**Six-axis robot arm for parts bins**

**Who needs it, and why**
- Repair depots of utilities and public transport operators, buying under one framework tender.
- Their fitters carry small parts by hand between stores, washers and benches. The buyer wants a floor-mounted, six-axis jointed robot arm with a gripper for its bins.

**Work**
- Payload 10 kg at the tool flange, gripper included, load centre up to 100 mm ahead of the flange.
- Reach at least 1,350 mm from the turning axis to the wrist; a full turn on the floor.
- Each joint moving alone: 100°/s for the three main joints, 250°/s for the three at the wrist.
- Poses repeat within ±0.2 mm.
- Bins: 160 × 150 × 122 mm, up to 5 kg full, carried upright. The rim stands out 6 mm on the gripped sides; its underside is 109 mm above the foot.

**Site**
- Passes a 650 mm gap between racks, arm folded. At most 450 kg, for the depots' hoists.
- M20 floor anchors, air at 6 bar, separate control cabinet.
- 5 to 40 °C, dust and oil, two shifts.

**Safety and service**
- ISO 10218-1. The arm holds its pose when power fails; after a stop, joints can be freed one at a time by hand.
- No bin drops if current or air fails.
- Depot fitters renew the main drives' lubricant without opening them. Spares for these drives must not hang on one supplier.
- Tool flange ISO 9409-1-50-4-M6.

**Volume, cost, maker**
- 800 a year. Works cost at most €18,000 without cabinet.
- The maker is a general machine works. It can't generate bevel gears, and buys gear grinding and lapping outside.

The designer's answer:

**What the load asks of each joint**

I estimate 48 kg from the elbow outward, 22 kg of it in the turning forearm and wrist, and 33 kg for the lower arm. All are to be weighed. Each joint's worst pose has the link beyond it level.

- Tilt: 10 kg × 9.81 × 0.2 m = 20 N m, plus about 1 for the wrist's own nose.
- Roll: much the same, with the wrist bent square.
- Elbow: 103 N m from the payload at 1.05 m, about 130 from the forearm and 25 from the elbow housing, some 260 N m in all.
- Shoulder and waist depend on the layout.

**Where the elbow motor sits**

| Choice | Alternative | Why it loses |
|---|---|---|
| Elbow driven from the stand by crank and rod | Motor and gearbox at the elbow | Some 30 kg more at 0.71 m adds 209 N m to the shoulder |
| Own three-stage spur trains | Bought precision reducers | Ties spares to one supplier and adds three costly bought units |
| Three stages | Two stages of 12.6 to 1 | An 18-tooth pinion of module 2 then needs a 454 mm wheel |
| Motors between the uprights | Motors outside | A 172 mm motor on each gear shell makes the stand 692 mm wide; the gap is 650 |
| Wrist motors in the forearm tube | Motors behind the elbow, with nested shafts | Two long shafts with their bearings; the motors' 2.2 kg cost the elbow only about 12 N m |

With crank and rod, the shoulder motor carries the outer weight as if it hung at the elbow: 58 kg × 9.81 × 0.71 m = 404 N m. The lower arm adds 107, so 511 N m.

**One gear train, three times**

The cost aim and the spares rule lead to one set of spur gears for waist, shoulder and elbow: 87/23 × 108/20 × 140/18 = 158.9 to 1. That makes 2,400 a year of each pinion and of the two smaller wheels, instead of 800.

| Joint | Motor × ratio, N m | Rated / peak, N m | Needed, N m |
|---|---|---|---|
| Waist | 4.8 × 158.9 = 763 | 500 / 600 | acceleration only |
| Shoulder | 763 | 720 / 1,100 | 511 |
| Elbow | 2.9 × 158.9 = 461 | 400 / 500 | 260 |
| Roll | 0.64 × 56 = 36 | 32 / 55 | 21 |
| Tilt | 0.64 × 42.5 = 27 | 24 / 50 | 21 |
| Tool disc | 0.64 × 58.4 = 37 | 16 / 25 | acceleration only, with the bin upright |

I estimate 110 kg m² about the waist. At 600 N m it reaches 100°/s in 110 × 1.75 / 600 = 0.32 s.

The main gears' hardest load comes from a brake. The shoulder's 10 N m brake puts 1,589 N m on the 140-tooth wheel, or 11.4 kN at its pitch circle. Over 26 mm of face that is about 710 MPa at the pinion's root, against 320 MPa at rated torque. Hence case-hardened pinions.

Backlash adds up to 2.4 arcmin at the joint, over 1 mm at full reach. Weight keeps shoulder and elbow on one flank, except near the poses where they balance. The waist has no such help, so the controller ends each waist move on the same flank: it comes in slowly from the same side over the last 0.1°, or 6 arcmin. Near their balance it does so for shoulder and elbow too; otherwise that 1 mm would break the ±0.2 mm.

**Getting the rod past the motor**

The uprights stand 190 mm apart, with the lower arm, crank, rod and two motors between them. A 172 mm motor on the left would cross the rod's lane. The elbow therefore gets a flat motor, 96 mm long, and the 25 mm rod tube passes its end by 4.5 mm.

At 60° of elbow travel the 165 mm crank has only 82.5 mm of lever. A brake stop of 715 N m then loads the rod with 8.7 kN. The 25 × 25 × 3 tube buckles at about 75 kN (Euler, 710 mm long). The rod's eyes hold sealed spherical roller bearings.

The arm's right cheek is screwed to its output shaft. The left cheek runs on a 130 mm ball bearing whose carrier is set in the arm before the left upright comes on, and is clamped last, through holes 2 mm wider than its M8 screws. So the bearing follows the arm instead of forcing it.

**A whole turn, with a stop**

A fixed stop would take its own width out of the turn. Mine is a pin that the waist's peg swings aside, 27° each way, before it blocks. In an overrun the pin bends and is replaced.

**A wrist of two equal halves**

Tilt and disc each have a 200 W motor, a 12/60 bevel pair and a 14-tooth pinion that drives a 119-tooth wheel through an idler. Both halves use one casting and one gear set. An eccentric and a sliding sector plate set the backlash. The disc adds a 16/22 bevel pair.

The motors lie 27 mm either side of the middle and take 104 mm of the tube's 114 mm mouth. With no bevel generator, the teeth are short enough for an end mill; pairs are lapped outside and set with shims.

**Holding the bin**

Rubber pads reach under the rim, so the grip needs no friction on oily plastic. The jaw opens 22 mm; with the arm centred on the bin, each pad clears the 6 mm rim by 5. A 25 mm cylinder pushes with 295 N at 6 bar. Without current a spring-return valve keeps the jaw shut; without air a check valve in the closing port does.

**Materials and processes**

| Pieces | Material | Process and what it asks |
|---|---|---|
| Base, waist housing, saddle, uprights, gear shells | Cast iron | Sand cast, bored; draft, 3 mm of stock on machined faces |
| Lower arm, elbow and rear housings, tube, wrist | Aluminium A356 | Sand cast, all but the wrist with cores; iron at the same walls would weigh 2.7 times as much |
| Crank, tilt body, bearing carrier | Ductile iron | Sand cast, machined |
| Pinions, small gears, bevels | 16MnCr5 | Turned, hobbed or milled, case hardened; run-out beside the teeth |
| Output and waist wheels | 42CrMo4 | Forged blanks, turned, hobbed |
| Rod, stop pin, stop blocks | S355 | Welded, milled or turned |
| Flat covers, gripper fingers | S235, aluminium 6061 | Laser cut |
| Side covers | ABS | Formed |

Motors, bearings, seals, valves, cylinder and sockets are bought.

**Cables through moving joints**

The main harness rises through the waist's 64 mm hollow centre, runs inside the lower arm and passes between the elbow bearings. It has room to twist in the waist. The wrist motors have their own harness, which twists in the tube and is plugged in under the rear cover. Its spare length lets the motors be unplugged at the tube's mouth when the wrist comes off. Air and gripper lines run outside.

**Assembly and service**

1. Base with waist bearing, gears and saddle.
2. Right upright with its finished gearbox, then the lower arm.
3. Rod and crank, left upright, carrier screws last.
4. Upper arm, built on the bench, then harness, wrist and gripper.

Each main gearbox has an M16 filler and drain in its casing; those of shoulder and elbow lie under the side covers, which three screws each hold. The release buttons stand on the base's rear wall, clear of the turning stand.

**Check against the brief**

| Target | Verdict |
|---|---|
| 10 kg, 100 mm ahead of the flange | Met by rated torque; tilt is tightest, 21 of 24 N m |
| Reach 1,350 mm | Met: 1,541 mm with the elbow at 60° |
| Full turn | Met: ±180° |
| 100 and 250°/s, one joint alone | Met: 113°/s, and 308°/s or more, at 3,000 rpm |
| ±0.2 mm | To be tested; the waist relies on the controller, as do shoulder and elbow near their balance |
| Bin size, 5 kg | Met with a gripper of about 3.8 kg, to be weighed: 8.8 of 10 kg; upright, the bin hangs 198 mm off the flange's axis, and even with the gripper's whole weight there the tilt bears 8.8 × 9.81 × 0.198 = 17 of its 24 N m |
| Bin held without current or air | Met by the valves; leakage to be tested |
| 650 mm gap | Met: 584 mm at the base |
| 450 kg | Met by estimate: 368 kg with gripper, to be weighed |
| M20 anchors | Met in size: three feet with 22 mm holes; the anchors' pull when all brakes stop the arm is still to be worked out |
| 6 bar air, separate cabinet, tool flange | Met: the cylinder's 295 N is at 6 bar, two sockets in the base lead to the cabinet, and the flange has four M6 on a 50 mm circle |
| Holds its pose | Met: a brake in every motor; tilt is tightest, 1.3 × 42.5 = 55 N m against 21 |
| Joints freed by hand | Not met yet: each joint has its release button, but the cabinet still needs two additions. With the mains off, a 24 V, 7 Ah battery is to back the release buttons alone; one main brake takes 0.75 A, so it would last 7 / 0.75 = 9 hours. A freed shoulder or elbow would drop the arm: delayed break contacts are therefore to short both motors' windings once the arm has stopped, so that it sinks slowly, at a speed to be tested |
| Dust, oil, 5 to 40 °C, two shifts | Seals and gear life to be tested. The 42CrMo4 wheels look too soft for two shifts: at the shoulder's 511 N m their flanks bear some 870 MPa before any load factors, and quenched and tempered they last at about 800. Their teeth need induction hardening and grinding; flank and root strength then have to be worked out in full |
| ISO 10218-1 | To be assessed before release, with the stop channels' reliability and the stopping distances |
| Oil change without opening | Met: a filler and a drain on each of the three gearboxes |
| Drive spares not tied to one supplier | Met for the spur gears, which any gear shop can cut. Missed for the elbow motor, which may be only 96 mm long, which leaves few makers, and for the waist bearing: for each, a second maker whose product fits the same seat and screws has to be found and approved before the drawings are issued |
| €18,000, 800 a year | Not costed; shared trains and equal wrist halves serve it. Prices of the bought parts and machine hours are needed, above all for end-milling 4,800 bevels a year |

The model still lacks hardened teeth on the 42CrMo4 wheels, second makers for the waist bearing and the elbow motor, and the cabinet's battery and shorting contacts.

Trade-offs that I accept:
- Elbow and disc motors also turn when the joint before them moves, so those pairs can't always both run at full speed.
- The large bolted waist bearing is a special spare, even with a second maker.

One load I don't accept yet: brake stops load the disc's bevel teeth to an estimated 740 MPa, still to be tested. Their root strength under repeated stops has to be worked out first; if it falls short, the disc's motor needs a weaker brake or the pair wider teeth.

design.py (build123d, millimetres) builds the pieces and their assembly, and ends with product, the parts list, where each made piece names the folder of its shop programs. Its other words: bodies: what moves as one, the first standing still; joins: how the copies of a body hold; joints: a tree, each at 0 in the pose drawn; loops: pins that close a linkage; couples: gears, screws, belts and cables; followers: pushed along until they touch; order: each copy with the way it comes from, and how far; show: about six seconds of the product at work; stands: false if it is held, hung or bolted down; mounted: what a wall, door or bench holds; pushed: stays until it is moved on; limbs: a latch, tab or flap that bends as part of its piece; yearly: how many are made in a year; spec: the ratings, loads, sizes and flows of such a product; drives: what moves each axis; tools: tool points with their payload; harnesses: wires and cables with their ends, holds and runs, cut to length; tolerances: datums, sizes and fits that matter, by piece. Part 1 of 6:

FILE: design.py
"""Six-axis industrial robot, 10 kg payload, with a parallelogram drive to the elbow and a pneumatic bin gripper."""

import math
from dataclasses import dataclass
from functools import cache
from typing import NamedTuple

from build123d import *


# ---------------------------------------------------------------- Kinds of sizes

class Gear(NamedTuple):
    """Involute teeth, 20 degrees; one tooth points along +x."""
    module: float
    teeth: int
    shift: float = 0

    @property
    def radius(self):
        return self.module * self.teeth / 2

    @property
    def tip(self):
        return self.module * (self.teeth + 2 + 2 * self.shift)

    @property
    def backlash(self):
        """How much a finished tooth is under size; a mesh has twice this."""
        return 0.02 * self.module


class Ring(NamedTuple):
    """A bearing, seal or washer."""
    bore: float
    outside: float
    width: float


class Turned(NamedTuple):
    """A turned shape: outside and inside as (diameter, z) with z rising. Square outer corners get the lead-in, but on the sharp diameter; square inner ones the root radius."""
    outside: tuple
    inside: tuple = ()
    lead: float = 0.5
    sharp: float = 0
    root: float = 0

    def section(self):
        inside = self.inside or ((0, self.outside[0][1]), (0, self.outside[-1][1]))
        corners = [Vector(d / 2, z) for d, z in (*self.outside, *inside[::-1])]
        points = []
        for before, corner, after in zip(corners[-1:] + corners, corners, corners[1:] + corners[:1]):
            come, go = corner - before, after - corner
            lead = min(self.lead, 0.4 * come.length, 0.4 * go.length)
            if abs(come.dot(go)) < 1e-9 < come.cross(go).Z and lead > 0.15 and 2 * corner.X not in (0, self.sharp):
                points += [corner - come.normalized() * lead, corner + go.normalized() * lead]
            else:
                points.append(corner)
        return [(p.X, p.Y) for p in points]


class Key(NamedTuple):
    """A DIN 6885 parallel key on the +x side of its shaft; sunk is the depth of its seat, z its middle."""
    shaft: float
    width: float
    height: float
    length: float
    sunk: float
    z: float

    @property
    def floor(self):
        return self.shaft / 2 - self.sunk

    @property
    def roof(self):
        return self.floor + self.height + 0.3


@dataclass(frozen=True, eq=False)
class Screws:
    """Screws along the z of a plane: the heads bear at seat, sunk so deep, and the tapped piece begins at joint."""
    d: int
    length: int
    points: list
    seat: float
    joint: float
    sunk: float = 0
    on: Plane = None
    kind: str = "ISO4762"

    @property
    def way(self):
        return 1 if self.seat > self.joint else -1

    @property
    def frame(self):
        return (self.on or Plane.XY).location

    @property
    def thread_end(self):
        return self.seat - self.way * (self.length + 2 * PITCH[self.d])

    def clear(self, frame=Location(), wider=0):
        """Cuts the clearance holes and counterbores."""
        hole = steps(self.joint - self.way, (CLEARANCE[self.d] + wider, self.seat), (COUNTERBORE[self.kind][self.d] + wider, self.seat + self.way * self.sunk))
        bore(hole if self.sunk else hole[:2], self.points, frame * self.frame)

    def tap(self, frame=Location(), through=None):
        """Cuts the tapped holes: blind, with the tap drill's run-on, or through to that z."""
        blind = steps(self.joint, (self.d, self.thread_end), (TAP_DRILL[self.d], self.thread_end - self.way * 2 * PITCH[self.d]))
        bore(blind if through is None else steps(self.joint, (self.d, through)), self.points, frame * self.frame)

    def threads(self):
        """The tapped holes, as a bought unit lists them."""
        spot = lambda point, z: list((self.frame * Pos(*point, z)).position)
        return [{"male": False, "d": self.d, "pitch": PITCH[self.d], "from": spot(p, self.joint), "to": spot(p, self.thread_end)} for p in self.points]

    def at(self, *frames):
        screw = make_screw(self.kind, self.d, self.length)
        return [frame * self.frame * Pos(*point, self.seat) * Rot(90 - 90 * self.way, 0, 0) * screw for frame in frames for point in self.points]


@dataclass(frozen=True, eq=False)
class Dowels:
    """ISO 2338 pins, or ISO 8750 spring pins, along the z of a plane, half on each side of joint."""
    d: int
    length: int
    points: list
    joint: float
    on: Plane = None
    sprung: bool = False

    @property
    def frame(self):
        return (self.on or Plane.XY).location

    @property
    def depth(self):
        return self.length / 2 + 1.5

    def ream(self, frame=Location(), reach=0):
        reach = reach or self.depth
        bore(steps(self.joint - reach, (self.d, self.joint + reach)), self.points, frame * self.frame)

    def hole_and_slot(self):
        """A reamed hole for the first of two pins, and for the second a slot along their line, which takes up the scatter of their distance."""
        (first, second), low, high = self.points, self.joint - self.depth, self.joint + self.depth
        with BuildSketch(mode=Mode.PRIVATE) as slot:
            with Locations(second):
                SlotOverall(self.d + DOWEL_TRAVEL, self.d + DOWEL_PLAY, rotation=heading(first, second))
        drill(self.d, low, high, [first], self.frame)
        pocket(slot.face(), low, high, on=self.frame)

    def at(self, *frames):
        pin = (make_spring_pin if self.sprung else make_dowel)(self.d, self.length)
        return [frame * self.frame * Pos(*point, self.joint - self.length / 2) * pin for frame in frames for point in self.points]


def steps(start, *runs):
    """A stepped outline from z = start: each run is (diameter, the z where it ends)."""
    begins = (start, *(z for _, z in runs))
    return tuple(point for (d, end), begin in zip(runs, begins) for point in ((d, begin), (d, end)))


def polar(radius, angle, centre=(0, 0)):
    return centre[0] + radius * math.cos(math.radians(angle)), centre[1] + radius * math.sin(math.radians(angle))


def heading(a, b):
    return math.degrees(math.atan2(b[1] - a[1], b[0] - a[0]))


def circle_of(count, diameter, first=0, centre=(0, 0)):
    return [polar(diameter / 2, first + 360 * k / count, centre) for k in range(count)]


def grid(xs, ys):
    return [(x, y) for x in xs for y in ys]


def meeting(a, from_a, b, from_b):
    """The point at these distances from a and b that lies left of the way from a to b."""
    apart = math.dist(a, b)
    return polar(from_a, heading(a, b) + math.degrees(math.acos((from_a**2 + apart**2 - from_b**2) / (2 * from_a * apart))), a)


def meshed(gear, centre, turn, mate, mate_centre):
    """How far mate is turned to mesh with gear."""
    line = heading(centre, mate_centre)
    return (line + 180 + 180 / mate.teeth + (line - turn) * gear.teeth / mate.teeth) % (360 / mate.teeth)


def inset(circles, by):
    return [(x, y, r - by) for x, y, r in circles]


class Train(NamedTuple):
    """The three-stage train of a main axis, with its output wheel at the origin: the centres of its other shafts."""
    final: tuple
    middle: tuple
    motor: tuple

    def places(self):
        final = meshed(OUTPUT_WHEEL, (0, 0), 0, FINAL_PINION, self.final)
        middle = meshed(SECOND_WHEEL, self.final, final, SECOND_PINION, self.middle)
        motor = meshed(FIRST_WHEEL, self.middle, middle, MOTOR_PINION, self.motor)
        return [Pos(*centre) * Rot(0, 0, turn) for centre, turn in zip(self, (final, middle, motor))]


# ---------------------------------------------------------------- Axes

SHOULDER_HEIGHT = 750
LOWER_ARM = 710
ELBOW_OFFSET = 125
FOREARM = 850
FLANGE_REACH = 100
CRANK = 165
ELBOW_HEIGHT = SHOULDER_HEIGHT + LOWER_ARM
ROLL_HEIGHT = ELBOW_HEIGHT + ELBOW_OFFSET

# Frames: a joint's pieces have its axis as their z, measured from the robot's middle.
FLOOR = Location()
ABOUT = Rot(0, 180, 0)
OVER = Rot(180, 0, 0)
RIGHT = Pos(0, 0, SHOULDER_HEIGHT) * Plane.XZ.location
LEFT = RIGHT * ABOUT
SIDES = {1: RIGHT, -1: LEFT}
ELBOW = RIGHT * Pos(0, LOWER_ARM)
ELBOWS = (ELBOW, ELBOW * ABOUT)
UPPER = Pos(0, 0, ROLL_HEIGHT)
ROLL = UPPER * Plane.YZ.location
DRESS = UPPER * Plane.XZ.location
WRIST = ELBOW * Pos(FOREARM, ELBOW_OFFSET)
HALVES = (WRIST, WRIST * OVER)
NOSE = WRIST * Plane.XZ.location
TOOL = Pos(FOREARM, 0, ROLL_HEIGHT - FLANGE_REACH)

# ---------------------------------------------------------------- Standards

PITCH = {3: 0.5, 4: 0.7, 5: 0.8, 6: 1, 8: 1.25, 10: 1.5, 16: 1.5, 22: 1.5}
TAP_DRILL = {3: 2.5, 4: 3.3, 5: 4.2, 6: 5, 8: 6.8, 10: 8.5, 16: 14.5, 22: 20.5}
CLEARANCE = {3: 3.4, 4: 4.5, 5: 5.5, 6: 6.6, 8: 9, 10: 11}
COUNTERBORE = {"ISO4762": {3: 6.5, 4: 8, 5: 10, 6: 11, 8: 15, 10: 18}, "ISO7380": {4: 9, 5: 11, 6: 12, 8: 15}, "ISO4017": {3: 9}}
HEADS = {  # across, high, socket
    "ISO4762": {3: (5.5, 3, 2.5), 4: (7, 4, 3), 5: (8.5, 5, 4), 6: (10, 6, 5), 8: (13, 8, 6), 10: (16, 10, 8)},
    "ISO7380": {4: (7.6, 2.2, 2.5), 5: (9.5, 2.75, 3), 6: (10.5, 3.3, 4), 8: (14, 4.4, 5)},
    "ISO4017": {3: (5.5, 2, 0)},
}
STOCK = 3  # on cast faces that are machined
LEDGE_WIDTH = 9  # in a cored hole, for the clamps of the first cut
RELIEF = 6  # under a main shaft's bearing, on the diameter
END_FLOAT = 0.4  # behind one bearing of each gear shaft
DRAFT = 1.2
LEAD = 0.5  # lead-in of a bored seat
TIGHT = 0.01  # k6 under a bearing
PRESS = 0.03
SPRING_PIN_GRIP = 0.08
SLIP = 0.03
DOWEL_TRAVEL, DOWEL_PLAY = 1, 0.02  # a dowel's slot is so much longer and wider than the pin
DOWEL_ZONES = (0.02, 0.03)  # position of paired round dowel holes, in small pieces and in the large castings
PILOT_PLAY = 0.15  # on large milled pilots
CENTRE = [(0, 0)]
PLUG_THREAD = 16  # M16 x 1.5: oil plugs, lamp and panel sockets
PLUG_LENGTH, PLUG_RING = 12, 1.5  # DIN 908, on a DIN 7603 ring
PLUG_BODY = Turned(steps(PLUG_RING - PLUG_LENGTH, (PLUG_THREAD, 0), (20, PLUG_RING), (21, PLUG_RING + 3)))

OUTPUT_BEARING = Ring(110, 150, 25)  # 32922
OUTPUT_SEAL = Ring(110, 140, 12)
SUPPORT_BEARING = Ring(130, 165, 18)  # 61826
FINAL_BEARING = Ring(25, 52, 15)  # 6205
MIDDLE_BEARING = Ring(20, 47, 14)  # 6204
ROD_BEARING = Ring(25, 52, 23)  # BS2-2205-2RS
WAIST_BEARING = Ring(160, 295, 35)
WAIST_SEAL = Ring(210, 240, 15)
NECK_SEAL = Ring(80, 100, 10)
ELBOW_BEARING = Ring(30, 55, 17)  # 32006
ELBOW_SEAL = Ring(40, 55, 7)
TUBE_BEARING = Ring(90, 125, 18)  # 71918
REAR_BEARING = Ring(85, 120, 18)  # 71917
WEAR_RING = Ring(90, 100, 26)  # IR 90 x 100 x 26, the track of the tube's front seal
TUBE_SEAL = Ring(100, 125, 12)
SLEEVE_SEAL = Ring(45, 62, 8)
SMALL_BEARING = Ring(10, 22, 6)  # 6900
TILT_BEARING = Ring(45, 58, 7)  # 61809
TILT_SEAL = Ring(48, 62, 7)
SHAFT_END_BEARING = Ring(12, 21, 5)  # 6801
PINION_BEARING = Ring(8, 22, 7)  # 608
INPUT_BEARING = Ring(17, 30, 7)  # 6903
ROLL_NEEDLE = Ring(8, 12, 8)  # HK0808
IDLER_BEARING = Ring(17, 35, 10)  # 6003
DISC_BEARING = Ring(20, 42, 12)  # 7004
DISC_SEAL = Ring(30, 47, 7)
WASHER = {4: Ring(4.3, 12, 1), 6: Ring(6.4, 22, 2), 8: Ring(8.4, 30, 2)}

# ---------------------------------------------------------------- Main gear train, axes 1 to 3: 158.9 to 1
# The final mesh has 0.08 of backlash and the others 0.06, so their centres may close by 0.11 and 0.08. Pilots take 0.03 of that, run-out 0.03, and gears 15 K warmer
# than the housing 0.03 and 0.02; the pinions are graded by tooth thickness to suit each housing's measured centres. That is 2.4 arcmin at the joint: weight keeps axes 2 and 3
# on one flank, and the controller adds it when axis 1 reverses and ends each move there on the same flank, so that poses repeat to 0.1.

OUTPUT_WHEEL, FINAL_PINION = Gear(2, 140), Gear(2, 18)
SECOND_WHEEL, SECOND_PINION = Gear(1.5, 108), Gear(1.5, 20)
FIRST_WHEEL, MOTOR_PINION = Gear(1.5, 87), Gear(1.5, 23)
FINAL_CENTRES = OUTPUT_WHEEL.radius + FINAL_PINION.radius
SECOND_CENTRES = SECOND_WHEEL.radius + SECOND_PINION.radius
FIRST_CENTRES = FIRST_WHEEL.radius + MOTOR_PINION.radius

INNER_FACE = 95  # of an upright, and the motor's flange
RIM = 165  # where upright and shell meet
INNER_SEAT, OUTER_SEAT = 119, 187  # the shoulders of the shafts' bearings
CONE_SEAT = 137
SHAFT_END, SHAFT_TAIL = 85, 229
SHAFT_BORE, SHAFT_SHOULDER = 60, 122
OUTPUT_CORE, OUTPUT_PASS, PINION_PASS = 130, 137, 48
WHEEL_FACE, WHEEL_WEB, WHEEL_NAVE, WHEEL_RIM, WHEEL_SLOPE, WHEEL_FILLET = (CONE_SEAT, 163), (144, 156), 152, 254, 4, 5
FINAL_FACE, SECOND_FACE, SECOND_PINION_FACE, FIRST_FACE, MOTOR_PINION_FACE = (135, 165), (167, 184), (165, 185), (122, 137), (120, 139)
FIRST_HUB_END = 143

OUTPUT_SHAFT = Turned(steps(SHAFT_END, (OUTPUT_BEARING.bore + TIGHT, CONE_SEAT), (SHAFT_SHOULDER, OUTER_SEAT), (OUTPUT_BEARING.bore + TIGHT, SHAFT_TAIL)),
                      steps(SHAFT_END, (SHAFT_BORE, SHAFT_TAIL)), 1)
FINAL_SHAFT = Turned(steps(INNER_SEAT - FINAL_BEARING.width, (FINAL_BEARING.bore + TIGHT, INNER_SEAT), (30, FINAL_FACE[0]), (FINAL_PINION.tip, FINAL_FACE[1]),
                           (FINAL_BEARING.bore + TIGHT, OUTER_SEAT + FINAL_BEARING.width)), sharp=FINAL_PINION.tip)
MIDDLE_SHAFT = Turned(steps(INNER_SEAT - MIDDLE_BEARING.width, (MIDDLE_BEARING.bore + TIGHT, FIRST_HUB_END), (25, SECOND_PINION_FACE[0]), (SECOND_PINION.tip, SECOND_PINION_FACE[1]),
                            (25, OUTER_SEAT), (MIDDLE_BEARING.bore + TIGHT, OUTER_SEAT + MIDDLE_BEARING.width)), sharp=SECOND_PINION.tip)
SECOND_BLANK = Turned(steps(FINAL_FACE[1], (38, SECOND_FACE[0]), (SECOND_WHEEL.tip, SECOND_FACE[1]), (38, OUTER_SEAT)), steps(FINAL_FACE[1], (FINAL_BEARING.bore - PRESS, OUTER_SEAT)), sharp=SECOND_WHEEL.tip)
FIRST_BLANK = Turned(steps(INNER_SEAT, (33, FIRST_FACE[0]), (FIRST_WHEEL.tip, FIRST_FACE[1]), (40, FIRST_HUB_END)), steps(INNER_SEAT, (MIDDLE_BEARING.bore, FIRST_HUB_END)), sharp=FIRST_WHEEL.tip)
FINAL_KEY = Key(FINAL_BEARING.bore, 8, 7, 18, 4, 176)
MIDDLE_KEY = Key(MIDDLE_BEARING.bore, 6, 6, 18, 3.5, 131)

# Main motor: IEC 60072 flange, 95 spigot, 115 bolt circle, 19 shaft
MOTOR_SPIGOT, MOTOR_CIRCLE, MOTOR_SHAFT, MOTOR_SHAFT_END = 95, 115, 19, 135
MOTOR_FLANGE, MOTOR_BODY, MOTOR_LENGTH = 104, 100, 172
MOTOR_RING, RING_FLOOR = (51, 2.5), INNER_FACE + 4.7  # the spigot's face squeezes the O-ring by 24%
MOTOR_HOOD, HOOD_HEIGHT = (-31, 56, -54, 54), 88
MOTOR_BOX, MOTOR_GLANDS = (-74, -40, -16, 14), [(-61, -26, 32), (-61, -26, 8)]  # power, resolver
MOTOR_KEY = Key(MOTOR_SHAFT, 6, 6, 28, 3.5, 116)
PINION_NOSE = (24, INNER_FACE + 4.5)  # it bears on the shaft's shoulder and keeps the hub off the motor's face
MOTOR_PINION_BLANK = Turned(steps(INNER_FACE + 3, PINION_NOSE, (30, MOTOR_PINION_FACE[0]), (MOTOR_PINION.tip, MOTOR_PINION_FACE[1])),
                            steps(INNER_FACE + 3, (MOTOR_SHAFT, MOTOR_PINION_FACE[1])), sharp=MOTOR_PINION.tip)
MOTOR_SCREWS = Screws(8, 25, circle_of(4, MOTOR_CIRCLE, 45), INNER_FACE - 12, INNER_FACE)
# Motor 3 is a flat one, with 110 spigot and 130 bolt circle: it ends before the link rod's lane, so that the rod passes it in every pose
FLAT_SPIGOT, FLAT_CIRCLE, FLAT_BODY, FLAT_LENGTH = 110, 130, 116, 96
FLAT_BOX_SHIFT = Pos(-(FLAT_BODY - MOTOR_BODY) / 2, 16, 22)
FLAT_MOTOR_SCREWS = Screws(8, 25, circle_of(4, FLAT_CIRCLE, 45), MOTOR_SCREWS.seat, INNER_FACE)
PINION_SCREW = Screws(6, 20, CENTRE, MOTOR_PINION_FACE[1] + WASHER[6].width, MOTOR_SHAFT_END)
OUTPUT_SCREWS = Screws(10, 140, circle_of(8, 85, 22.5), 205, SHAFT_END, sunk=25)
OUTPUT_DOWELS = Dowels(8, 24, circle_of(2, 85), SHAFT_END)

# ---------------------------------------------------------------- Base and waist

BASE_WALL, BASE_UNDER, BASE_TOP, DRUM_TOP, BASE_SEAT, BASE_SPIGOT = 8, 10, 185, 252, 257, 263
BASE_LOBES = [(3, 0, 292), (-225, 262, 30), (-225, -262, 30)]  # below the drum
DECK = (-410, -100, -152, 152)
SOCKET_WEDGE = (-392, -200, -234, 234)
DRUM = 452
BREATHER_THREAD, BREATHER_PLACE = 10, Rot(0, 0, -56) * Pos(DRUM / 2 - 3.5, 0, 226) * Plane.YZ.location
FOOT_HEIGHT, FOOT_HOLE, FOOT_SPOT = 85, 22, 40  # for M20 floor bolts
FEET = [(-254, -165, 230, 290), (-254, -165, -290, -230), (275, 345, -40, 40)]
FOOT_POINTS = [(-210, 264), (-210, -264), (318, 0)]
SLOPE_ANGLE = 30
SLOPE = Plane(Pos(-322, 0, 112) * Rot(0, -SLOPE_ANGLE, 0))
SOCKET_PLACES = [SLOPE.location * Pos(0, y) for y in (192, -192)]
SOCKET_SCREWS = Screws(4, 12, grid((-51.5, 51.5), (-16, 16)), 4, 0)  # size 16B bulkhead housing
SOCKET_CUTOUT = (-43, 43, -17.5, 17.5)
HATCH, HATCH_SEAT = (-394, -240, -134, 134), 187
HATCH_SCREWS = Screws(5, 12, grid((-386, -248), (-120, 0, 120)), HATCH_SEAT + 3, HATCH_SEAT, kind="ISO7380")
FLOOR_SCREWS = Screws(6, 12, grid([-394], (-134, 134)) + grid([-40], (-277, 277)) + grid([200], (-196, 196)), BASE_UNDER - 2, BASE_UNDER, kind="ISO7380")
BOARD_HEIGHT, BOARD_THICKNESS = BASE_UNDER + 12, 1.6
MEASURING_BOARD, MEASURING_PLACE = (110, 140), Pos(-325, -48, BOARD_HEIGHT)
BRAKE_BOARD, BRAKE_PLACE = (110, 70), Pos(-325, 78, BOARD_HEIGHT)
RESOLVER_PLUGS, BRAKE_PLUGS = grid([-39], range(-55, 56, 22)), [(-27, -20), (6, -19), (-20, 18)]
MEASURING_HOLES, BRAKE_HOLES = grid((-50, 50), (-65, 0, 65)), grid((-50, 0, 50), (-30, 30))
BOARD_POSTS = [tuple((place * Pos(*hole)).position)[:2] for place, holes in ((MEASURING_PLACE, MEASURING_HOLES), (BRAKE_PLACE, BRAKE_HOLES)) for hole in holes]
BOARD_SCREWS = Screws(3, 6, BOARD_POSTS, BOARD_HEIGHT + BOARD_THICKNESS, BOARD_HEIGHT)
POST_SCREWS = Screws(3, 6, BOARD_POSTS, FLOOR_SCREWS.seat, BASE_UNDER)
# The brake release buttons stand in the order of the axes on the rear wall, outside the waist's sweep
BUTTON, BUTTON_DEPTH, BUTTON_PITCH = 16, 26, 36
BUTTON_PLACES = [Pos(DECK[0], 0, BASE_UNDER - STOCK) * Rot(0, 2, 0) * Pos(0, (2.5 - k) * BUTTON_PITCH, 148) * Rot(0, -90, 0) for k in range(6)]

# The stop pin swings aside, so that the waist makes a whole turn. In an overrun its soft shank bends, and is then replaced:
# it takes 280 J at some 14 kN before the peg can pass it, and the outstretched arm brings 225 J. Its foot and block
STOP_RADIUS, STOP_SEAT, STOP_PIVOT, STOP_TOP, STOP_FOOT, STOP_SLOT, STOP_SWING = 252, 187, 204, 214, 30, 22, 27
STOP_BLOCK = (STOP_RADIUS - 22.5, STOP_RADIUS + 22.5, -56, 56)
STOP_PIN, STOP_EYE = Turned((*steps(-10, (STOP_FOOT, 20)), *steps(25, (20, 81))), lead=1), 12.1
STOP_AXLE = Dowels(12, 45, [(0, STOP_PIVOT)], STOP_RADIUS, Plane.YZ)
STOP_SCREWS = Screws(10, 35, grid([STOP_RADIUS], (-43, 43)), STOP_SEAT + 17, STOP_SEAT, sunk=11)
STOP_DOWELS = Dowels(8, 24, [(STOP_RADIUS - 13, -30), (STOP_RADIUS + 13, 30)], STOP_SEAT)

BEARING_TOP = BASE_SEAT + WAIST_BEARING.width
TUB_UNDER, TUB_FLOOR, TUB_TOP, TUB_WALL, TUB_FRONT = BEARING_TOP - 4, 299, 396, 19, 190
SADDLE_TOP, MOTOR_PAD, SADDLE_WALL_TOP, SADDLE_STEP, BRIDGE_SEAT = 407, 420, 468, 444, 424
BASE_CORE, TUB_CORE, TUB_PASS, SADDLE_CORE, SADDLE_PASS = 100, 224, 232, 84, 92
WAIST_DATUM = MOTOR_PAD + INNER_FACE  # the train hangs down from here
WAIST = Pos(0, 0, WAIST_DATUM) * OVER
WAIST_MOTOR, WAIST_FINAL = (-275, -152), polar(FINAL_CENTRES, 195)
WAIST_MIDDLE = meeting(WAIST_MOTOR, FIRST_CENTRES, WAIST_FINAL, SECOND_CENTRES)
TUB_LOBES = [(142, 112, 50), (-140, 52, 110), (*WAIST_MIDDLE, 93), (*WAIST_MOTOR, 85), (-165, -192, -30), (142, -112, 50)]
HUB_TOP, NECK_TOP, WAIST_BORE, WAIST_NAVE = 322, 412, 64, 130
WAIST_FACE, WAIST_WEB = [tuple(WAIST_DATUM - z for z in pair[::-1]) for pair in (WHEEL_FACE, WHEEL_WEB)]
# No pilot between the waist wheel and its pinion has play: wheel in hub and hub in bearing are k6, the bearing in the housing K6
WAIST_HUB = Turned(steps(BEARING_TOP - 6, (WAIST_BEARING.bore + TIGHT, BEARING_TOP), (WAIST_SEAL.bore, HUB_TOP), (WAIST_NAVE, WAIST_FACE[0])),
                   steps(BEARING_TOP - 6, (WAIST_BORE, WAIST_FACE[0] - 6), (NECK_SEAL.bore, WAIST_FACE[0])), 1)
WAIST_NECK = Turned(steps(WAIST_FACE[0] - 5, (NECK_SEAL.bore + TIGHT, WAIST_FACE[0]), (WAIST_NAVE, WAIST_FACE[1]), (NECK_SEAL.bore, NECK_TOP)), steps(WAIST_FACE[0] - 5, (WAIST_BORE, NECK_TOP)), 1)
HUB_SCREWS = Screws(10, 70, circle_of(12, 184), HUB_TOP - 11, BASE_SEAT, sunk=12)
SEALING_WASHER = Ring(10.7, 16, 1.5)  # the hub screws' heads lie in the oil
RING_SCREWS = Screws(10, 40, circle_of(12, 270), BASE_SEAT + 11, BEARING_TOP, sunk=12)
WHEEL_SCREWS = Screws(10, 35, circle_of(8, 104, 22.5), WAIST_FACE[1] - 11, WAIST_FACE[0], sunk=12)
WHEEL_DOWELS = Dowels(8, 24, circle_of(2, 104), WAIST_FACE[0], sprung=True)  # the pilot centres the wheel; spring pins yield to their holes' scatter, without play
SADDLE_SCREWS = Screws(8, 20, grid((-140, -70, 70, 142), (-151, 151)) + grid([180], (-108, 108)) + [(-225, 102), (-283, 8), (-345, -128), (-312, -216), (-228, -209)], SADDLE_TOP - 5.5, TUB_TOP, sunk=22)
SADDLE_DOWELS = Dowels(6, 12, [(106, 151), (-105, -151)], TUB_TOP)
SADDLE_PLUG, DRAIN_PLUG = (-215, 40), (-300, -165)
FRONT_PLATE = (-108, 108, 300, 390)
FRONT_SCREWS = Screws(5, 10, grid((-100, 100), (308, 382)), TUB_FRONT + 2, TUB_FRONT, on=Plane.YZ, kind="ISO7380")
PEG, PEG_POINT, PEG_ROOT = 28, (-STOP_RADIUS, 0), TUB_UNDER + 28
STOP_PEG = Turned(steps(TUB_UNDER - 26, (PEG + 0.04, PEG_ROOT)), lead=1)  # ground to s6
BRIDGE_SCREWS = Screws(6, 16, grid([62], (-40, 40)), BRIDGE_SEAT + 5, BRIDGE_SEAT)

# ---------------------------------------------------------------- Uprights; side is 1 on the right, -1 on the left

STAND_LOBES = [(-8, -2, 178), (-48, -235, 120), (-20, -275, 93), (25, -288, 78), (170, -252, 45), (150, -95, 65)]
LOZENGE_LOBES = [(-12, -8, 146), (140, -203, 54), (140, -100, 54)]
UPRIGHT_FOOT, SUMP, SHELL_FOOT = -340, -292, -312
UPRIGHT_WALL, UPRIGHT_FLOOR, SHELL_TOP = 22, INNER_FACE + 9, RIM + 9
COVER_RIM, COVER_CROWN, COVER_WALL = RIM + 2, 228, 2.9
POST_BOSS, COVER_POST, COVER_SLEEVE = SHELL_TOP + 30, 40, Ring(6.2, 8, 3)  # the screws tighten on the sleeves, not on the plastic
POST_TOP = POST_BOSS + COVER_POST
LOZENGE_CROWN = POST_TOP + COVER_WALL
SHOULDER_MOTORS = {1: (134, -212), -1: (80, -244)}  # outside the crank's sweep
MOTOR_RECESS, RECESS_FLOOR = 116, INNER_FACE + 40  # motor 2 is drawn back into the left upright and swung out
SHELL_POINTS = [polar(164, a, STAND_LOBES[0]) for a in (30, 60, 90, 120, 150, 180)] + [(-165, -95), (-158, -185), (-148, -270), (-70, -302), (20, -302), (110, -302), (200, -258), (201, -175), (201, -92), (170, -5)]
SHELL_PINS = [(-162, -140), (201, -135)]
SHELL_FILLER, SHELL_DRAIN = (45, 122), (120, -274)
SHELL_PLUGS, PLUG_SEAT = [SHELL_FILLER, SHELL_DRAIN], SHELL_TOP + 4
COVER_POINTS = [(-48, 88), (-105, -45), (143, -95)]
RIB_ANGLES = (-23.5, 30, 150, 213.5)
# Half a degree past its travel the arm's lug meets a polyurethane pad, which bears on a dowelled steel block. The loaded arm at full speed brings 82 J and squeezes it by 8,
# at 33 kN; if the drive still pushes, by 10, or 4.2 degrees, at 50 kN. That is 125 MPa in the dowels, and the block's tipping takes 6 of each screw's 25 kN of preload
SHOULDER_RANGE, ARM_LUG, STOP_PAD, ARM_STOP_LENGTH, ARM_STOP_TOP = (-110, 100), (-20, 20, 102, 172), 25, 60, INNER_FACE - 15
ARM_STOP_HALF = (ARM_LUG[3] - ARM_LUG[2]) / 2
ARM_STOP = (0, ARM_STOP_LENGTH, -ARM_STOP_HALF, ARM_STOP_HALF)
ARM_STOP_PLACES = [Rot(0, 0, -angle - 0.5 * way) * Pos(way * (ARM_LUG[1] + STOP_PAD), sum(ARM_LUG[2:]) / 2) * Rot(0, 0, 90 - 90 * way) for angle, way in zip(SHOULDER_RANGE, (-1, 1))]
ARM_STOP_SCREWS = Screws(10, 25, grid([15], (-18, 18)), ARM_STOP_TOP + 10, INNER_FACE, sunk=11)
ARM_STOP_DOWELS = Dowels(16, 32, grid([40], (-17, 17)), INNER_FACE + 2)
BUFFER, BUFFER_THREAD, BUFFER_STUD = Turned(steps(0, (30, 20)), lead=2), 8, 10


def handed(points, side):
    return [(side * x, *rest) for x, *rest in points][::side]


def shoulder_train(side):
    motor = SHOULDER_MOTORS[side]
    middle = meeting(motor, FIRST_CENTRES, (0, 0), 219)
    return Train(meeting(middle, SECOND_CENTRES, (0, 0), FINAL_CENTRES), middle, motor)


TRAINS = [(WAIST, Train(*[(x, -y) for x, y in (WAIST_FINAL, WAIST_MIDDLE, WAIST_MOTOR)])), (RIGHT, shoulder_train(1)), (LEFT, shoulder_train(-1))]
FINAL_PLACES, MIDDLE_PLACES, ROTOR_PLACES = zip(*[[frame * place for place in train.places()] for frame, train in TRAINS])
MOTOR_PLACES = [frame * Pos(*train.motor) * Rot(0, 0, turn) for (frame, train), turn in zip(TRAINS, (90, 0, 0))]
FOOT_SCREWS = Screws(10, 70, grid(range(-70, 71, 28), [-325]), INNER_FACE + 52, INNER_FACE, sunk=22)
FOOT_DOWELS = Dowels(8, 24, grid((-88, 88), [-325]), INNER_FACE)
SHELL_SCREWS = {side: Screws(6, 20, handed(SHELL_POINTS, side), SHELL_TOP, RIM) for side in SIDES}
SHELL_DOWELS = {side: Dowels(5, 16, handed(SHELL_PINS, side), RIM) for side in SIDES}
COVER_SCREWS = {side: Screws(6, 12, handed(COVER_POINTS, side), POST_TOP + COVER_SLEEVE.width, POST_TOP, kind="ISO7380") for side in SIDES}

# ---------------------------------------------------------------- Lower arm, crank and rod

HUB, HUB_SIDE, HUB_ROOM, ARM_BOSS, HEAD_SIDE, HEAD_ROOM = 250, 78, 60, INNER_FACE - 2, 56, 27
ARM_WALL, ARM_TAPER, ARM_EDGE = 8, 0.8, 12
COLUMN_LOBES = [(92, 20, 16), (75, 609, 16), (20, 609, 16), (-50, 485, 16), (-50, 20, 16)]
HEAD_LOBES = [(52, 450, 28), (52, 618, 28), (0, LOWER_ARM, 39), (-15, 450, 28)]
# A cast frame round the cables' throat ties the head's cheeks together against the elbow bearings' thrust and the waist's torque
HEAD_FLOOR, HEAD_FILLET, THROAT = LOWER_ARM - 60, 10, (-20, 46, 600, LOWER_ARM)
CAGE_BORE, CAGE_ROOM, CAGE_BOSS, CAGE_FLOOR = 48, 3, 54, 4  # behind the cup of a 32006, for its cage, by DIN 5418
ARM_PAD, GUARD_SEAT, WINDOW_SEAT = 106, 94, -64
ARM_WINDOW = (300, 420, -54, -8)  # on the rear face
WINDOW_SCREWS = Screws(4, 8, grid((307, 413), [-31]), WINDOW_SEAT - 2, WINDOW_SEAT, on=Plane.YZ, kind="ISO7380")
GUARD_FOOT, GUARD_ROOT, GUARD_RIBS, GUARD_PITCH, GUARD_WIDTH = 604, 628, 10, 12.5, 52
GUARD_LINE = [(GUARD_SEAT - 0.14 * k**2, GUARD_ROOT + k * GUARD_PITCH) for k in range(GUARD_RIBS + 1)]
GUARD_SCREWS = Screws(5, 12, grid([GUARD_FOOT + 8], (-17, 17)), GUARD_SEAT + 4, GUARD_SEAT, on=Plane.YZ, kind="ISO7380")
ARM_HOLES = {1: grid((-34, 34), [217]), -1: grid((-34, 34), [217]) + [(0, 365)]}  # M8, for the user's equipment
RATING_PLATE, RATING_SEAT = (472, 518, -18, 18), 92.5
RATING_PLACES = [Plane.YZ.location, Pos(RATING_SEAT + WINDOW_SEAT, -38, sum(ARM_WINDOW[2:]) / 2) * ABOUT * Plane.YZ.location]
CARRIER_END, CARRIER_BORE, CARRIER_BOSS, CARRIER_LUG = HUB_ROOM - 2, 116, 140, 12
CARRIER_JOURNAL = Turned(steps(CARRIER_END, (SUPPORT_BEARING.bore + TIGHT, HUB_SIDE + 2)), lead=1)
CARRIER_SCREWS = Screws(8, 20, [polar(HUB / 2 + CARRIER_LUG, angle) for angle in RIB_ANGLES], INNER_FACE - 8, INNER_FACE)  # on the upright's ribs
ROD_LANE, ROD_EYE, ROD_WIDTH, ROD_SHANK = 18, 64, 28, 45  # the rod runs to the right of the middle
ROD_TUBE, ROD_WALL = 25, 3
ROD_BEARING_FACES = (ROD_LANE - ROD_BEARING.width / 2, ROD_LANE + ROD_BEARING.width / 2)
# Half a degree past axis 3's travel the elbow's barrel meets the front buffer, or the rod's eye the rear one. They are spent at 64 degrees;
# a groove in the arm's back keeps the rod's tube free until then. Groove and rear buffer
FRONT_BUFFER, REAR_BUFFER, ROD_GROOVE = Pos(0, LOWER_ARM) * Rot(0, 0, -60) * Pos(170, 28.5), Pos(-29, 565) * Rot(0, 0, 90), -59
BUFFER_BOSS = 18  # behind the rear buffer
BUFFER_PLACES = [FRONT_BUFFER * Plane.ZX.location, REAR_BUFFER * Pos(0, 0, ROD_LANE) * Plane.ZX.location]
CRANK_PLACE, TAIL_PLACE = RIGHT * Pos(-CRANK, 0), ELBOW * Pos(-CRANK, 0)
CRANK_WEB, CRANK_BOSS, CRANK_SPIGOT, ROD_PIN = (20, 52), -2, SHAFT_END + 5, 30
TAIL_SIDE, TAIL_ROOM = 68, 59
CRANK_PIN = Turned(steps(-CRANK_WEB[1] + 2, (ROD_PIN + PRESS, -CRANK_BOSS), (32, ROD_BEARING_FACES[0]), (ROD_BEARING.bore + TIGHT, ROD_BEARING_FACES[1] - 0.5)))
CRANK_PIN_SCREW = Screws(8, 16, CENTRE, ROD_BEARING_FACES[1] + WASHER[8].width, ROD_BEARING_FACES[1] - 0.5, kind="ISO7380")
TAIL_PIN = Turned(steps(-TAIL_SIDE - 5, (36, -TAIL_SIDE), (ROD_BEARING.bore - TIGHT, TAIL_SIDE - 2)))  # without a step, from ear to ear
TAIL_SPACER = Turned(steps(-TAIL_SIDE, (ROD_PIN - SLIP, ROD_BEARING_FACES[0])), steps(-TAIL_SIDE, (ROD_BEARING.bore + SLIP, ROD_BEARING_FACES[0])))
TAIL_SLEEVE = Turned(steps(ROD_BEARING_FACES[1], (ROD_PIN - SLIP, TAIL_SIDE), (36, TAIL_SIDE + 5)), steps(ROD_BEARING_FACES[1], (ROD_BEARING.bore + SLIP, TAIL_SIDE - 1), (9, TAIL_SIDE + 5)))
TAIL_SCREW = Screws(8, 20, CENTRE, TAIL_SIDE + 5, TAIL_PIN.outside[-1][1], kind="ISO7380")

# ---------------------------------------------------------------- Elbow and roll drive

HOUSING_CORE, HOUSING_ROOM, HOUSING_RIB = 112, 127, 104
EAR_FACE, EAR_RADIUS, EAR_NOSE = 92, 44, 123
ELBOW_CUP = HEAD_SIDE - ELBOW_SEAL.width - ELBOW_BEARING.width
ELBOW_SHIM, TUBE_SHIM = Ring(30.4, 39, 0.5), Ring(85.4, 94, 0.5)  # picked by thickness to set the bearings' preload
ELBOW_PIN = Turned(steps(ELBOW_CUP, (ELBOW_BEARING.bore + TIGHT, ELBOW_CUP + ELBOW_BEARING.width + ELBOW_SHIM.width), (ELBOW_SEAL.bore - TIGHT, EAR_FACE), (80, EAR_FACE + 11)), lead=1)
ELBOW_SCREWS = Screws(6, 16, circle_of(4, 60, 45), EAR_FACE + 4.5, EAR_FACE, sunk=8)
BARREL, HOUSING_REAR, HOUSING_FRONT, HUMP_TOP, LID_TOP = 150, -42, 285, 126, 142
HUMP_NOSE, HUMP_HALF, HUMP_LEAN, HUMP_BLEND = 150, 74, 5.5, 12
LID_HALF = HUMP_HALF - HUMP_TOP * math.tan(math.radians(HUMP_LEAN))
LID_SCREWS = Screws(4, 16, grid((-25, 130), (-55, 55)) + [(HUMP_NOSE + 55, 0)], HUMP_TOP + 6, HUMP_TOP, sunk=14)
PLATE_REAR, CHAMBER_FLOOR, BULKHEAD, TAIL_END, REAR_FACE = HOUSING_REAR - 10, -91, -103, -215, -275
BULGE, TAIL_FOOT, TAIL_ROUND = 194, -ELBOW_OFFSET - 32, 32
TAIL_CORNER = (TAIL_FOOT - 8, TAIL_FOOT + 28, TAIL_END - 4, TAIL_END + 31)  # the ears are rounded here
SECTION_LOBES = [(62, -66, 9), (55, 5, 19), (46, 127, 15), (-46, 127, 15), (-55, 5, 19), (-62, -66, 9)]
REAR_LOBES = [(0, 0, BULGE / 2), (44, 122, 23), (-44, 122, 23)]
REAR_SCREWS = Screws(8, 75, grid((-52, 52), [-56]) + grid((-63, 63), [32]), BULKHEAD, HOUSING_REAR)
REAR_DOWELS = Dowels(6, 28, grid((-34, 34), [-65]), HOUSING_REAR - 5)
REAR_COVER_SCREWS = Screws(4, 12, [polar(90.5, a) for a in (20, 160, 215, 270, 325)] + grid((-40, 40), [138]), REAR_FACE - 5, REAR_FACE, kind="ISO7380")
USER_SOCKETS = grid((-55, 55), [20]) + grid((-20, 20), [38])
CABLE_PASS, CABLE_PASS_BORE = (35, 120), 22
LAMP, AIR_INLET, ROOF_SEAT = (-120, 0), (-255, 0), 142

# Roll gears: 56 to 1
TUBE_GEAR, ROLL_PINION = Gear(1, 119), Gear(1, 17)
ROLL_WHEEL, ROLL_MOTOR_PINION = Gear(0.6, 136), Gear(0.6, 17)
ROLL_SHAFT_CENTRE = polar(TUBE_GEAR.radius + ROLL_PINION.radius, 77)
ROLL_MOTOR_CENTRE = polar(ROLL_WHEEL.radius + ROLL_MOTOR_PINION.radius, 130, ROLL_SHAFT_CENTRE)
ROLL_SHAFT_TURN = meshed(TUBE_GEAR, (0, 0), 0, ROLL_PINION, ROLL_SHAFT_CENTRE)
ROLL_SHAFT_PLACE = ROLL * Pos(*ROLL_SHAFT_CENTRE) * Rot(0, 0, ROLL_SHAFT_TURN)
ROLL_MOTOR_SEAT = Pos(*ROLL_MOTOR_CENTRE, HOUSING_REAR) * OVER
ROLL_ROTOR_PLACE = ROLL * ROLL_MOTOR_SEAT * Rot(0, 0, -meshed(ROLL_WHEEL, ROLL_SHAFT_CENTRE, ROLL_SHAFT_TURN, ROLL_MOTOR_PINION, ROLL_MOTOR_CENTRE))
TUBE_END, TUBE_COLLAR = -57, HOUSING_FRONT + 3
TUBE_BEARINGS = (-29, TUBE_COLLAR - WEAR_RING.width - TUBE_BEARING.width)
CABLE_LINER = Ring(32, 36, 50)
TUBE_GEAR_FACE, ROLL_PINION_FACE, ROLL_WHEEL_FACE, ROLL_MOTOR_FACE = (-71, TUBE_END), (-73, -55), (-89, -80), (37, 48)
TUBE_GEAR_BLANK = Turned(steps(BULKHEAD - 3, (SLEEVE_SEAL.bore, TUBE_GEAR_FACE[0]), (TUBE_GEAR.tip, TUBE_END), (TUBE_SEAL.bore, TUBE_BEARINGS[0] - TUBE_SHIM.width)),
                         steps(BULKHEAD - 3, (CABLE_LINER.outside + 0.1, TUBE_END), (REAR_BEARING.bore, TUBE_BEARINGS[0] - TUBE_SHIM.width)), 1, TUBE_GEAR.tip)
TUBE_GEAR_SCREWS = Screws(6, 20, circle_of(6, 72, 30), TUBE_GEAR_FACE[0] + 6.5, TUBE_END, sunk=7)
TUBE_GEAR_DOWELS = Dowels(5, 16, circle_of(2, 72), TUBE_END, sprung=True)  # they yield to what the gear's holes move in hardening
ROLL_SHAFT = Turned(steps(CHAMBER_FLOOR - SMALL_BEARING.width, (SMALL_BEARING.bore + TIGHT, ROLL_PINION_FACE[0]), (ROLL_PINION.tip, ROLL_PINION_FACE[1]), (13, PLATE_REAR),
                          (SMALL_BEARING.bore + TIGHT, PLATE_REAR + SMALL_BEARING.width)), lead=0.3, sharp=ROLL_PINION.tip)
ROLL_WHEEL_BLANK = Turned(steps(CHAMBER_FLOOR, (16, ROLL_WHEEL_FACE[0]), (ROLL_WHEEL.tip, ROLL_WHEEL_FACE[1]), (22, ROLL_PINION_FACE[0])),
                          steps(CHAMBER_FLOOR, (SMALL_BEARING.bore, ROLL_PINION_FACE[0])), 0.3, ROLL_WHEEL.tip)
ROLL_KEY = Key(SMALL_BEARING.bore, 3, 3, 12, 1.8, -82)

# Wrist and roll motor: 50 frame, 30 spigot, 8 shaft
SMALL_BODY, SMALL_LENGTH, SMALL_SPIGOT, SMALL_SHAFT, SMALL_SHAFT_END, SMALL_SOCKET_END, SMALL_SHOULDER = 50, 118, 30, 8, 20, 22, 3
SMALL_SOCKETS = [(11, 0, -SMALL_LENGTH - 6), (-11, 0, -SMALL_LENGTH - 6)]  # power, resolver
SMALL_MOTOR_SCREWS = Screws(4, 14, grid((-28, 28), (-8, 8)), -6, 0)
PINION_PIN = Dowels(3, 14, [(0, 14)], 0, Plane.YZ, sprung=True)
ROLL_MOTOR_BLANK = Turned(steps(SMALL_SHOULDER, (15, 28), (8.5, ROLL_MOTOR_FACE[0]), (ROLL_MOTOR_PINION.tip, ROLL_MOTOR_FACE[1]),
                                (ROLL_NEEDLE.bore, HOUSING_REAR - CHAMBER_FLOOR + ROLL_NEEDLE.width)), lead=0.3, sharp=ROLL_MOTOR_PINION.tip)  # its tip runs in the rear housing

# ---------------------------------------------------------------- Tube and wrist

WRIST_REAR, WRIST_THROAT, WRIST_NOSE = -228, -78, 60
CHEEK, LEDGE, LAND, WRIST_RIM, WRIST_SIDE = 34, 44, 51, 66, 74
TUBE_FRONT = FOREARM + WRIST_REAR
TUBE_FLANGE = TUBE_FRONT - 14
# The tube rises in steps, so that each ring passes freely over all that comes before its seat
TUBE_OUTSIDE = (*steps(TUBE_END, (REAR_BEARING.bore - SLIP, TUBE_BEARINGS[0] - 2)),
                *steps(TUBE_BEARINGS[0], (REAR_BEARING.bore + TIGHT, TUBE_BEARINGS[0] + REAR_BEARING.width + 3), (88, TUBE_BEARINGS[1] - 2), (TUBE_BEARING.bore + TIGHT, TUBE_COLLAR), (BARREL, 322)), (126, TUBE_FLANGE))
COLLAR_SCREW, COLLAR_SIDES = Screws(8, 12, [(297, 0)], BARREL / 2 - 1.5, BARREL / 2 - 2, on=Plane.ZX, kind="ISO7380"), (0, 180, -130)
TUBE_ROOM = ((58, TUBE_END), (58, -30), (76, -5), (76, 250), (58, 272), (58, 300), (139, 306), (114, TUBE_FLANGE), (114, TUBE_FRONT))  # walls of 6
WRIST_LOBES = [(0, 0, WRIST_NOSE), (WRIST_REAR - 1, 59, 3), (WRIST_REAR - 1, -59, 3)]
WRIST_ROOM = [(0, 0, 51), (-196, 42, 10), (-196, -42, 10)]
WRIST_SCREWS = Screws(8, 30, grid((-55, 55), (-50, 50)), TUBE_FLANGE, TUBE_FRONT)
WRIST_DOWELS = Dowels(6, 16, grid((-40, 40), [-53]) + grid((-40, 40), [53]), TUBE_FRONT)
HALF_FLOOR = 9
HALF_SCREWS = Screws(5, 16, [(-192, 38), (-98, 42)], HALF_FLOOR - 1, 0, sunk=4)
HALF_DOWELS = Dowels(6, 10, grid([-217], (-30, 30)), 0)
WRIST_COVER_SCREWS = Screws(3, 10, [polar(55, a) for a in (-75, -25, 25, 75)] + grid((-60, -135), (-55, 55)), WRIST_RIM + 3.5, WRIST_RIM, sunk=8)
COVER_END_SCREWS = Screws(5, 10, grid([WRIST_REAR + 14], (-20, 0, 20)), WRIST_RIM + 2.5, WRIST_RIM, sunk=8)
WRIST_COVER_DOWELS = Dowels(4, 6, [(-25, 55.5), (-175, -56.5)], WRIST_RIM)
GREASE_SCREW = Screws(5, 6, [(29, 0)], WRIST_SIDE - 1.5, WRIST_SIDE - 2, kind="ISO7380")  # ahead of the cover's ring

# Wrist gears: 42.5 to 1 for the tilt, 58 to 1 for the disc
INPUT_BEVEL, CROWN_BEVEL = Gear(1.5, 12, 0.2), Gear(1.5, 60, -0.2)
DRIVE_BEVEL, DISC_BEVEL = Gear(2, 16), Gear(2, 22)
INPUT_BEVEL_FACE, DISC_BEVEL_FACE = 10, 8
DISC_BEVEL_TURN = Rot(0, 0, 180 / DISC_BEVEL.teeth - 90)  # a gap toward the drive bevel

# The bevels are lapped in pairs, and their cones are set to 0.02 of play by the crown shims, the nose shim and the thrust washer, each picked by thickness.
BEVEL_ADDENDUM, BEVEL_DEDENDUM, BEVEL_BACKLASH, BEVEL_RUN_OUT = 0.8, 1, 0.01, 6
CROWN_SHIM, NOSE_SHIM = Ring(10.1, 16, 0.5), 0.5
INPUT_SEAT = 35  # of the bearing behind an input bevel's teeth, from the motor's flange
WRIST_PINION, IDLER, WRIST_WHEEL = Gear(0.8, 14, 0.3), Gear(0.8, 101, -0.3), Gear(0.8, 119, 0.3)
CROSS_PIN_CENTRE, MOTOR_LANE, WRIST_FACE, WRIST_PINION_FACE = (-133, 0), 27, (52.5, 64.5), (51.5, 65)
APEX = CROSS_PIN_CENTRE[0] - WRIST_REAR  # of the input bevels, from the motor's flange
FILLER_SCREW = Screws(6, 8, [(22, CROSS_PIN_CENTRE[0])], WRIST_NOSE, WRIST_NOSE - 0.5, on=Plane.ZX)  # on top of the wrist, and as its drain below
IDLER_CENTRE = meeting((0, 0), IDLER.radius + WRIST_WHEEL.radius, CROSS_PIN_CENTRE, WRIST_PINION.radius + IDLER.radius)
IDLER_TURN = meshed(WRIST_WHEEL, (0, 0), 0, IDLER, IDLER_CENTRE)
CROWN_TURN = meshed(IDLER, IDLER_CENTRE, IDLER_TURN, WRIST_PINION, CROSS_PIN_CENTRE)
IDLER_PLACES = [half * Pos(*IDLER_CENTRE) for half in HALVES]
CROWN_PLACES = [half * Pos(*CROSS_PIN_CENTRE) * Rot(0, 0, CROWN_TURN) for half in HALVES]
WRIST_MOTOR_SEAT = Plane.YZ.location * Pos(0, MOTOR_LANE, WRIST_REAR)
WRIST_ROTOR_PLACES = [half * WRIST_MOTOR_SEAT * Rot(0, 0, 90 + (180 + CROWN_TURN * CROWN_BEVEL.teeth) / INPUT_BEVEL.teeth) for half in HALVES]
SMALL_MOTOR_PLACES = [ROLL * ROLL_MOTOR_SEAT] + [half * WRIST_MOTOR_SEAT for half in HALVES]
SMALL_ROTOR_PLACES = [ROLL_ROTOR_PLACE] + WRIST_ROTOR_PLACES
CROSS_PIN_SEAT, CROWN_BEARINGS, CROWN_RECESS, CROWN_BACK, PINION_FLANGE = 12, (14, 26), 38, 42, 36
CROWN_BORE = SMALL_BEARING.outside - 2 * TIGHT
CROWN_SPACER = Ring(10.1, 13, CROWN_BEARINGS[1] - CROWN_BEARINGS[0] - SMALL_BEARING.width)  # matched to the crown's land; the screw's force passes through it, not through the balls
CROSS_PIN = Turned(steps(1, (SMALL_BEARING.bore + PRESS, CROSS_PIN_SEAT), (13, CROWN_BEARINGS[0] - CROWN_SHIM.width), (SMALL_BEARING.bore + TIGHT, CROWN_BEARINGS[1] + SMALL_BEARING.width - 0.3)), lead=0.3)
CROSS_PIN_SCREW = Screws(4, 8, CENTRE, CROWN_BEARINGS[1] + SMALL_BEARING.width + WASHER[4].width, CROSS_PIN.outside[-1][1])
PINION_SHANK = 9.5  # under the teeth's roots, so that the hob runs right through; the flange is pressed on and pinned afterwards
PINION_FLANGE_BLANK = Turned(steps(CROWN_RECESS, (PINION_FLANGE - SLIP, CROWN_BACK), (20, WRIST_PINION_FACE[0])), steps(CROWN_RECESS, (PINION_SHANK, WRIST_PINION_FACE[0])), 0.3)
FLANGE_PIN = Dowels(3, 18, [(0, 46)], 0, Plane.YZ, sprung=True)
WRIST_PINION_BLANK = Turned(steps(CROWN_RECESS, (PINION_SHANK + 2 * TIGHT, WRIST_PINION_FACE[0]), (WRIST_PINION.tip, WRIST_PINION_FACE[1]), (PINION_SHANK, WRIST_RIM),
                                  (PINION_BEARING.bore + TIGHT, WRIST_RIM + PINION_BEARING.width)), lead=0.3, sharp=WRIST_PINION.tip)
CROWN_SCREWS = Screws(3, 10, circle_of(4, 29, 45), CROWN_BACK, CROWN_RECESS)
IDLER_SEAT, THROW, ECCENTRIC_SPIGOT, ECCENTRIC_FOOT, ECCENTRIC_FLATS = 53, 0.5, 13, LAND - 0.5, 19
ECCENTRIC_PLACE = Pos(*IDLER_CENTRE) * Rot(0, 0, heading(CROSS_PIN_CENTRE, IDLER_CENTRE) + 90)  # in the middle of its range: turned, it moves the idler toward the pinion or away
WEB_HOLE, WHEEL_HOLES = 18, circle_of(8, 66)
IDLER_HOLE, IDLER_CIRCLE = 11, 54  # a key reaches the sector plate's screws through the idler
IDLER_BLANK = Turned(steps(WRIST_FACE[0], (IDLER.tip, WRIST_FACE[1])), steps(WRIST_FACE[0], (IDLER_BEARING.outside - 2 * TIGHT, IDLER_SEAT + IDLER_BEARING.width), (32, WRIST_FACE[1])), 0.3, IDLER.tip)
ECCENTRIC = Turned(steps(ECCENTRIC_FOOT, (IDLER_BEARING.bore + TIGHT, IDLER_SEAT + IDLER_BEARING.width), (23, WRIST_RIM - 0.3)), lead=0.3)
ECCENTRIC_SCREW = Screws(6, 16, [(THROW, 0)], LEDGE + 16.7, ECCENTRIC_FOOT, sunk=6, kind="ISO7380")
SECTOR_RADII, SECTOR_EDGES = (33, 80), (-33, 24)
SECTOR_SCREWS = Screws(5, 12, [polar(IDLER_CIRCLE / 2, angle, IDLER_CENTRE) for angle in (-40, 0, 40)], LEDGE + 2.5, LEDGE, sunk=5)
SUPPORT = (-94, -56, 28, 38)
SUPPORT_SCREWS = Screws(3, 10, grid((-81.5, -60.5), [33]), LAND - 3, LEDGE, sunk=4)
SUPPORT_DOWEL = Dowels(5, 12, [(-68.5, 33)], LEDGE)  # takes the idler's side load from the two setting screws
# One pushes the sector plate and one pulls it: they set the backlash and lock each other
PUSH_SCREW = Screws(3, 16, [(-75.5, (LEDGE + LAND) / 2)], -SECTOR_EDGES[1] - 16, -SUPPORT[3], on=Plane.XZ, kind="ISO4017")
PULL_SCREW = Screws(3, 20, [(-89.5, (LEDGE + LAND) / 2)], -SUPPORT[3], -SECTOR_EDGES[1], on=Plane.XZ, kind="ISO4017")

TILT_DRUM, TILT_SIDE, TILT_NECK, TILT_FACE, TILT_CAVITY, JOURNAL_BORE = 88, 32.5, 62, 56, 50, 37.5
TILT_BEARING_SEAT, WHEEL_BORE, JOURNAL_FLOOR, SHAFT_STOP, SHAFT_BODY = 42, 22, 26, 50, 20
WHEEL_SEAT, WHEEL_FLANGE, BEVEL_NECK = WRIST_FACE[0] + 5, 44, 28  # each wheel is screwed and pinned to a flange that lies in its recess
JOURNAL = steps(TILT_SIDE - 1, (TILT_SEAL.bore, TILT_BEARING_SEAT), (TILT_BEARING.bore + TIGHT, LAND)) + steps(WRIST_FACE[0], (WHEEL_FLANGE, WHEEL_SEAT), (WHEEL_BORE - SLIP, WRIST_FACE[1]))
HOLLOW_JOURNAL = steps(-LAND, (TILT_BEARING.bore + TIGHT, -TILT_BEARING_SEAT), (TILT_SEAL.bore, 1 - TILT_SIDE))
WRIST_WHEEL_BLANK = Turned(steps(WRIST_FACE[0], (WRIST_WHEEL.tip, WRIST_FACE[1])), steps(WRIST_FACE[0], (WHEEL_FLANGE + 1, WHEEL_SEAT), (WHEEL_BORE, WRIST_FACE[1])), 0.3, WRIST_WHEEL.tip, 0.5)
RIM_CIRCLE = 34
RIM_SCREWS, DRIVE_SCREWS = [Screws(4, length, circle_of(6, RIM_CIRCLE, 30), WRIST_FACE[1] - 4.5, WHEEL_SEAT, sunk=5) for length in (12, 8)]
DRIVE_PINS = Dowels(5, 10, circle_of(2, RIM_CIRCLE), WHEEL_SEAT, sprung=True)  # the screws alone hold 60 N m by friction; a brake stop puts 55 on the drive bevel
DRIVE_BEVEL_FRONT, NEEDLE, NEEDLE_SEATS = 15, Ring(12, 16, 10), (19, 53)
TILT_SHAFT_END = WRIST_RIM + SHAFT_END_BEARING.width
# The shaft's thick part is pressed into the tilt body and reaches to the drive bevel, so that its filleted step lies where it hardly bends
TILT_SHAFT = Turned(steps(-TILT_SHAFT_END, (NEEDLE.bore, 0.1 - DRIVE_BEVEL_FRONT), (SHAFT_BODY + PRESS, SHAFT_STOP), (NEEDLE.bore, TILT_SHAFT_END)), lead=0.7, root=1.5)
SHAFT_PASS = NEEDLE.bore + 2 * TILT_SHAFT.root
THRUST_WASHER = Turned(steps(WRIST_FACE[1], (28, WRIST_RIM - 0.1)), steps(WRIST_FACE[1], (NEEDLE.bore + 0.2, WRIST_RIM - 0.1)), 0)
DISC_BEARINGS, NOSE_FLANGE, NOSE_END, NOSE_DIAMETER, NOSE_CORNERS, DISC_BEVEL_FRONT = (30, 62), 66, 84, 59, 82, 17
DISC_SHOULDER = DISC_BEARINGS[1] + DISC_BEARING.width
DISC_SPACER = Ring(20.1, 25, DISC_BEARINGS[1] - DISC_BEARINGS[0] - DISC_BEARING.width)  # between the inner rings; matched to the nose, it sets their preload
NOSE_BLANK = Turned(steps(DISC_BEARINGS[0], (TILT_CAVITY - SLIP, TILT_FACE + NOSE_SHIM), (NOSE_CORNERS, NOSE_FLANGE), (NOSE_DIAMETER, NOSE_END)),
                    steps(DISC_BEARINGS[0], (DISC_BEARING.outside, DISC_BEARINGS[0] + DISC_BEARING.width), (37, DISC_BEARINGS[1]), (DISC_BEARING.outside, NOSE_END - DISC_SEAL.width), (DISC_SEAL.outside, NOSE_END)))
NOSE_SCREWS = Screws(5, 20, grid((-25.5, 25.5), (-25.5, 25.5)), NOSE_FLANGE, TILT_FACE)
NECK_SCREWS = Screws(4, 6, grid([-37], (-19.5, 19.5)), TILT_NECK / 2 - 3, TILT_NECK / 2 - 3.5, on=Plane.YZ, kind="ISO7380")
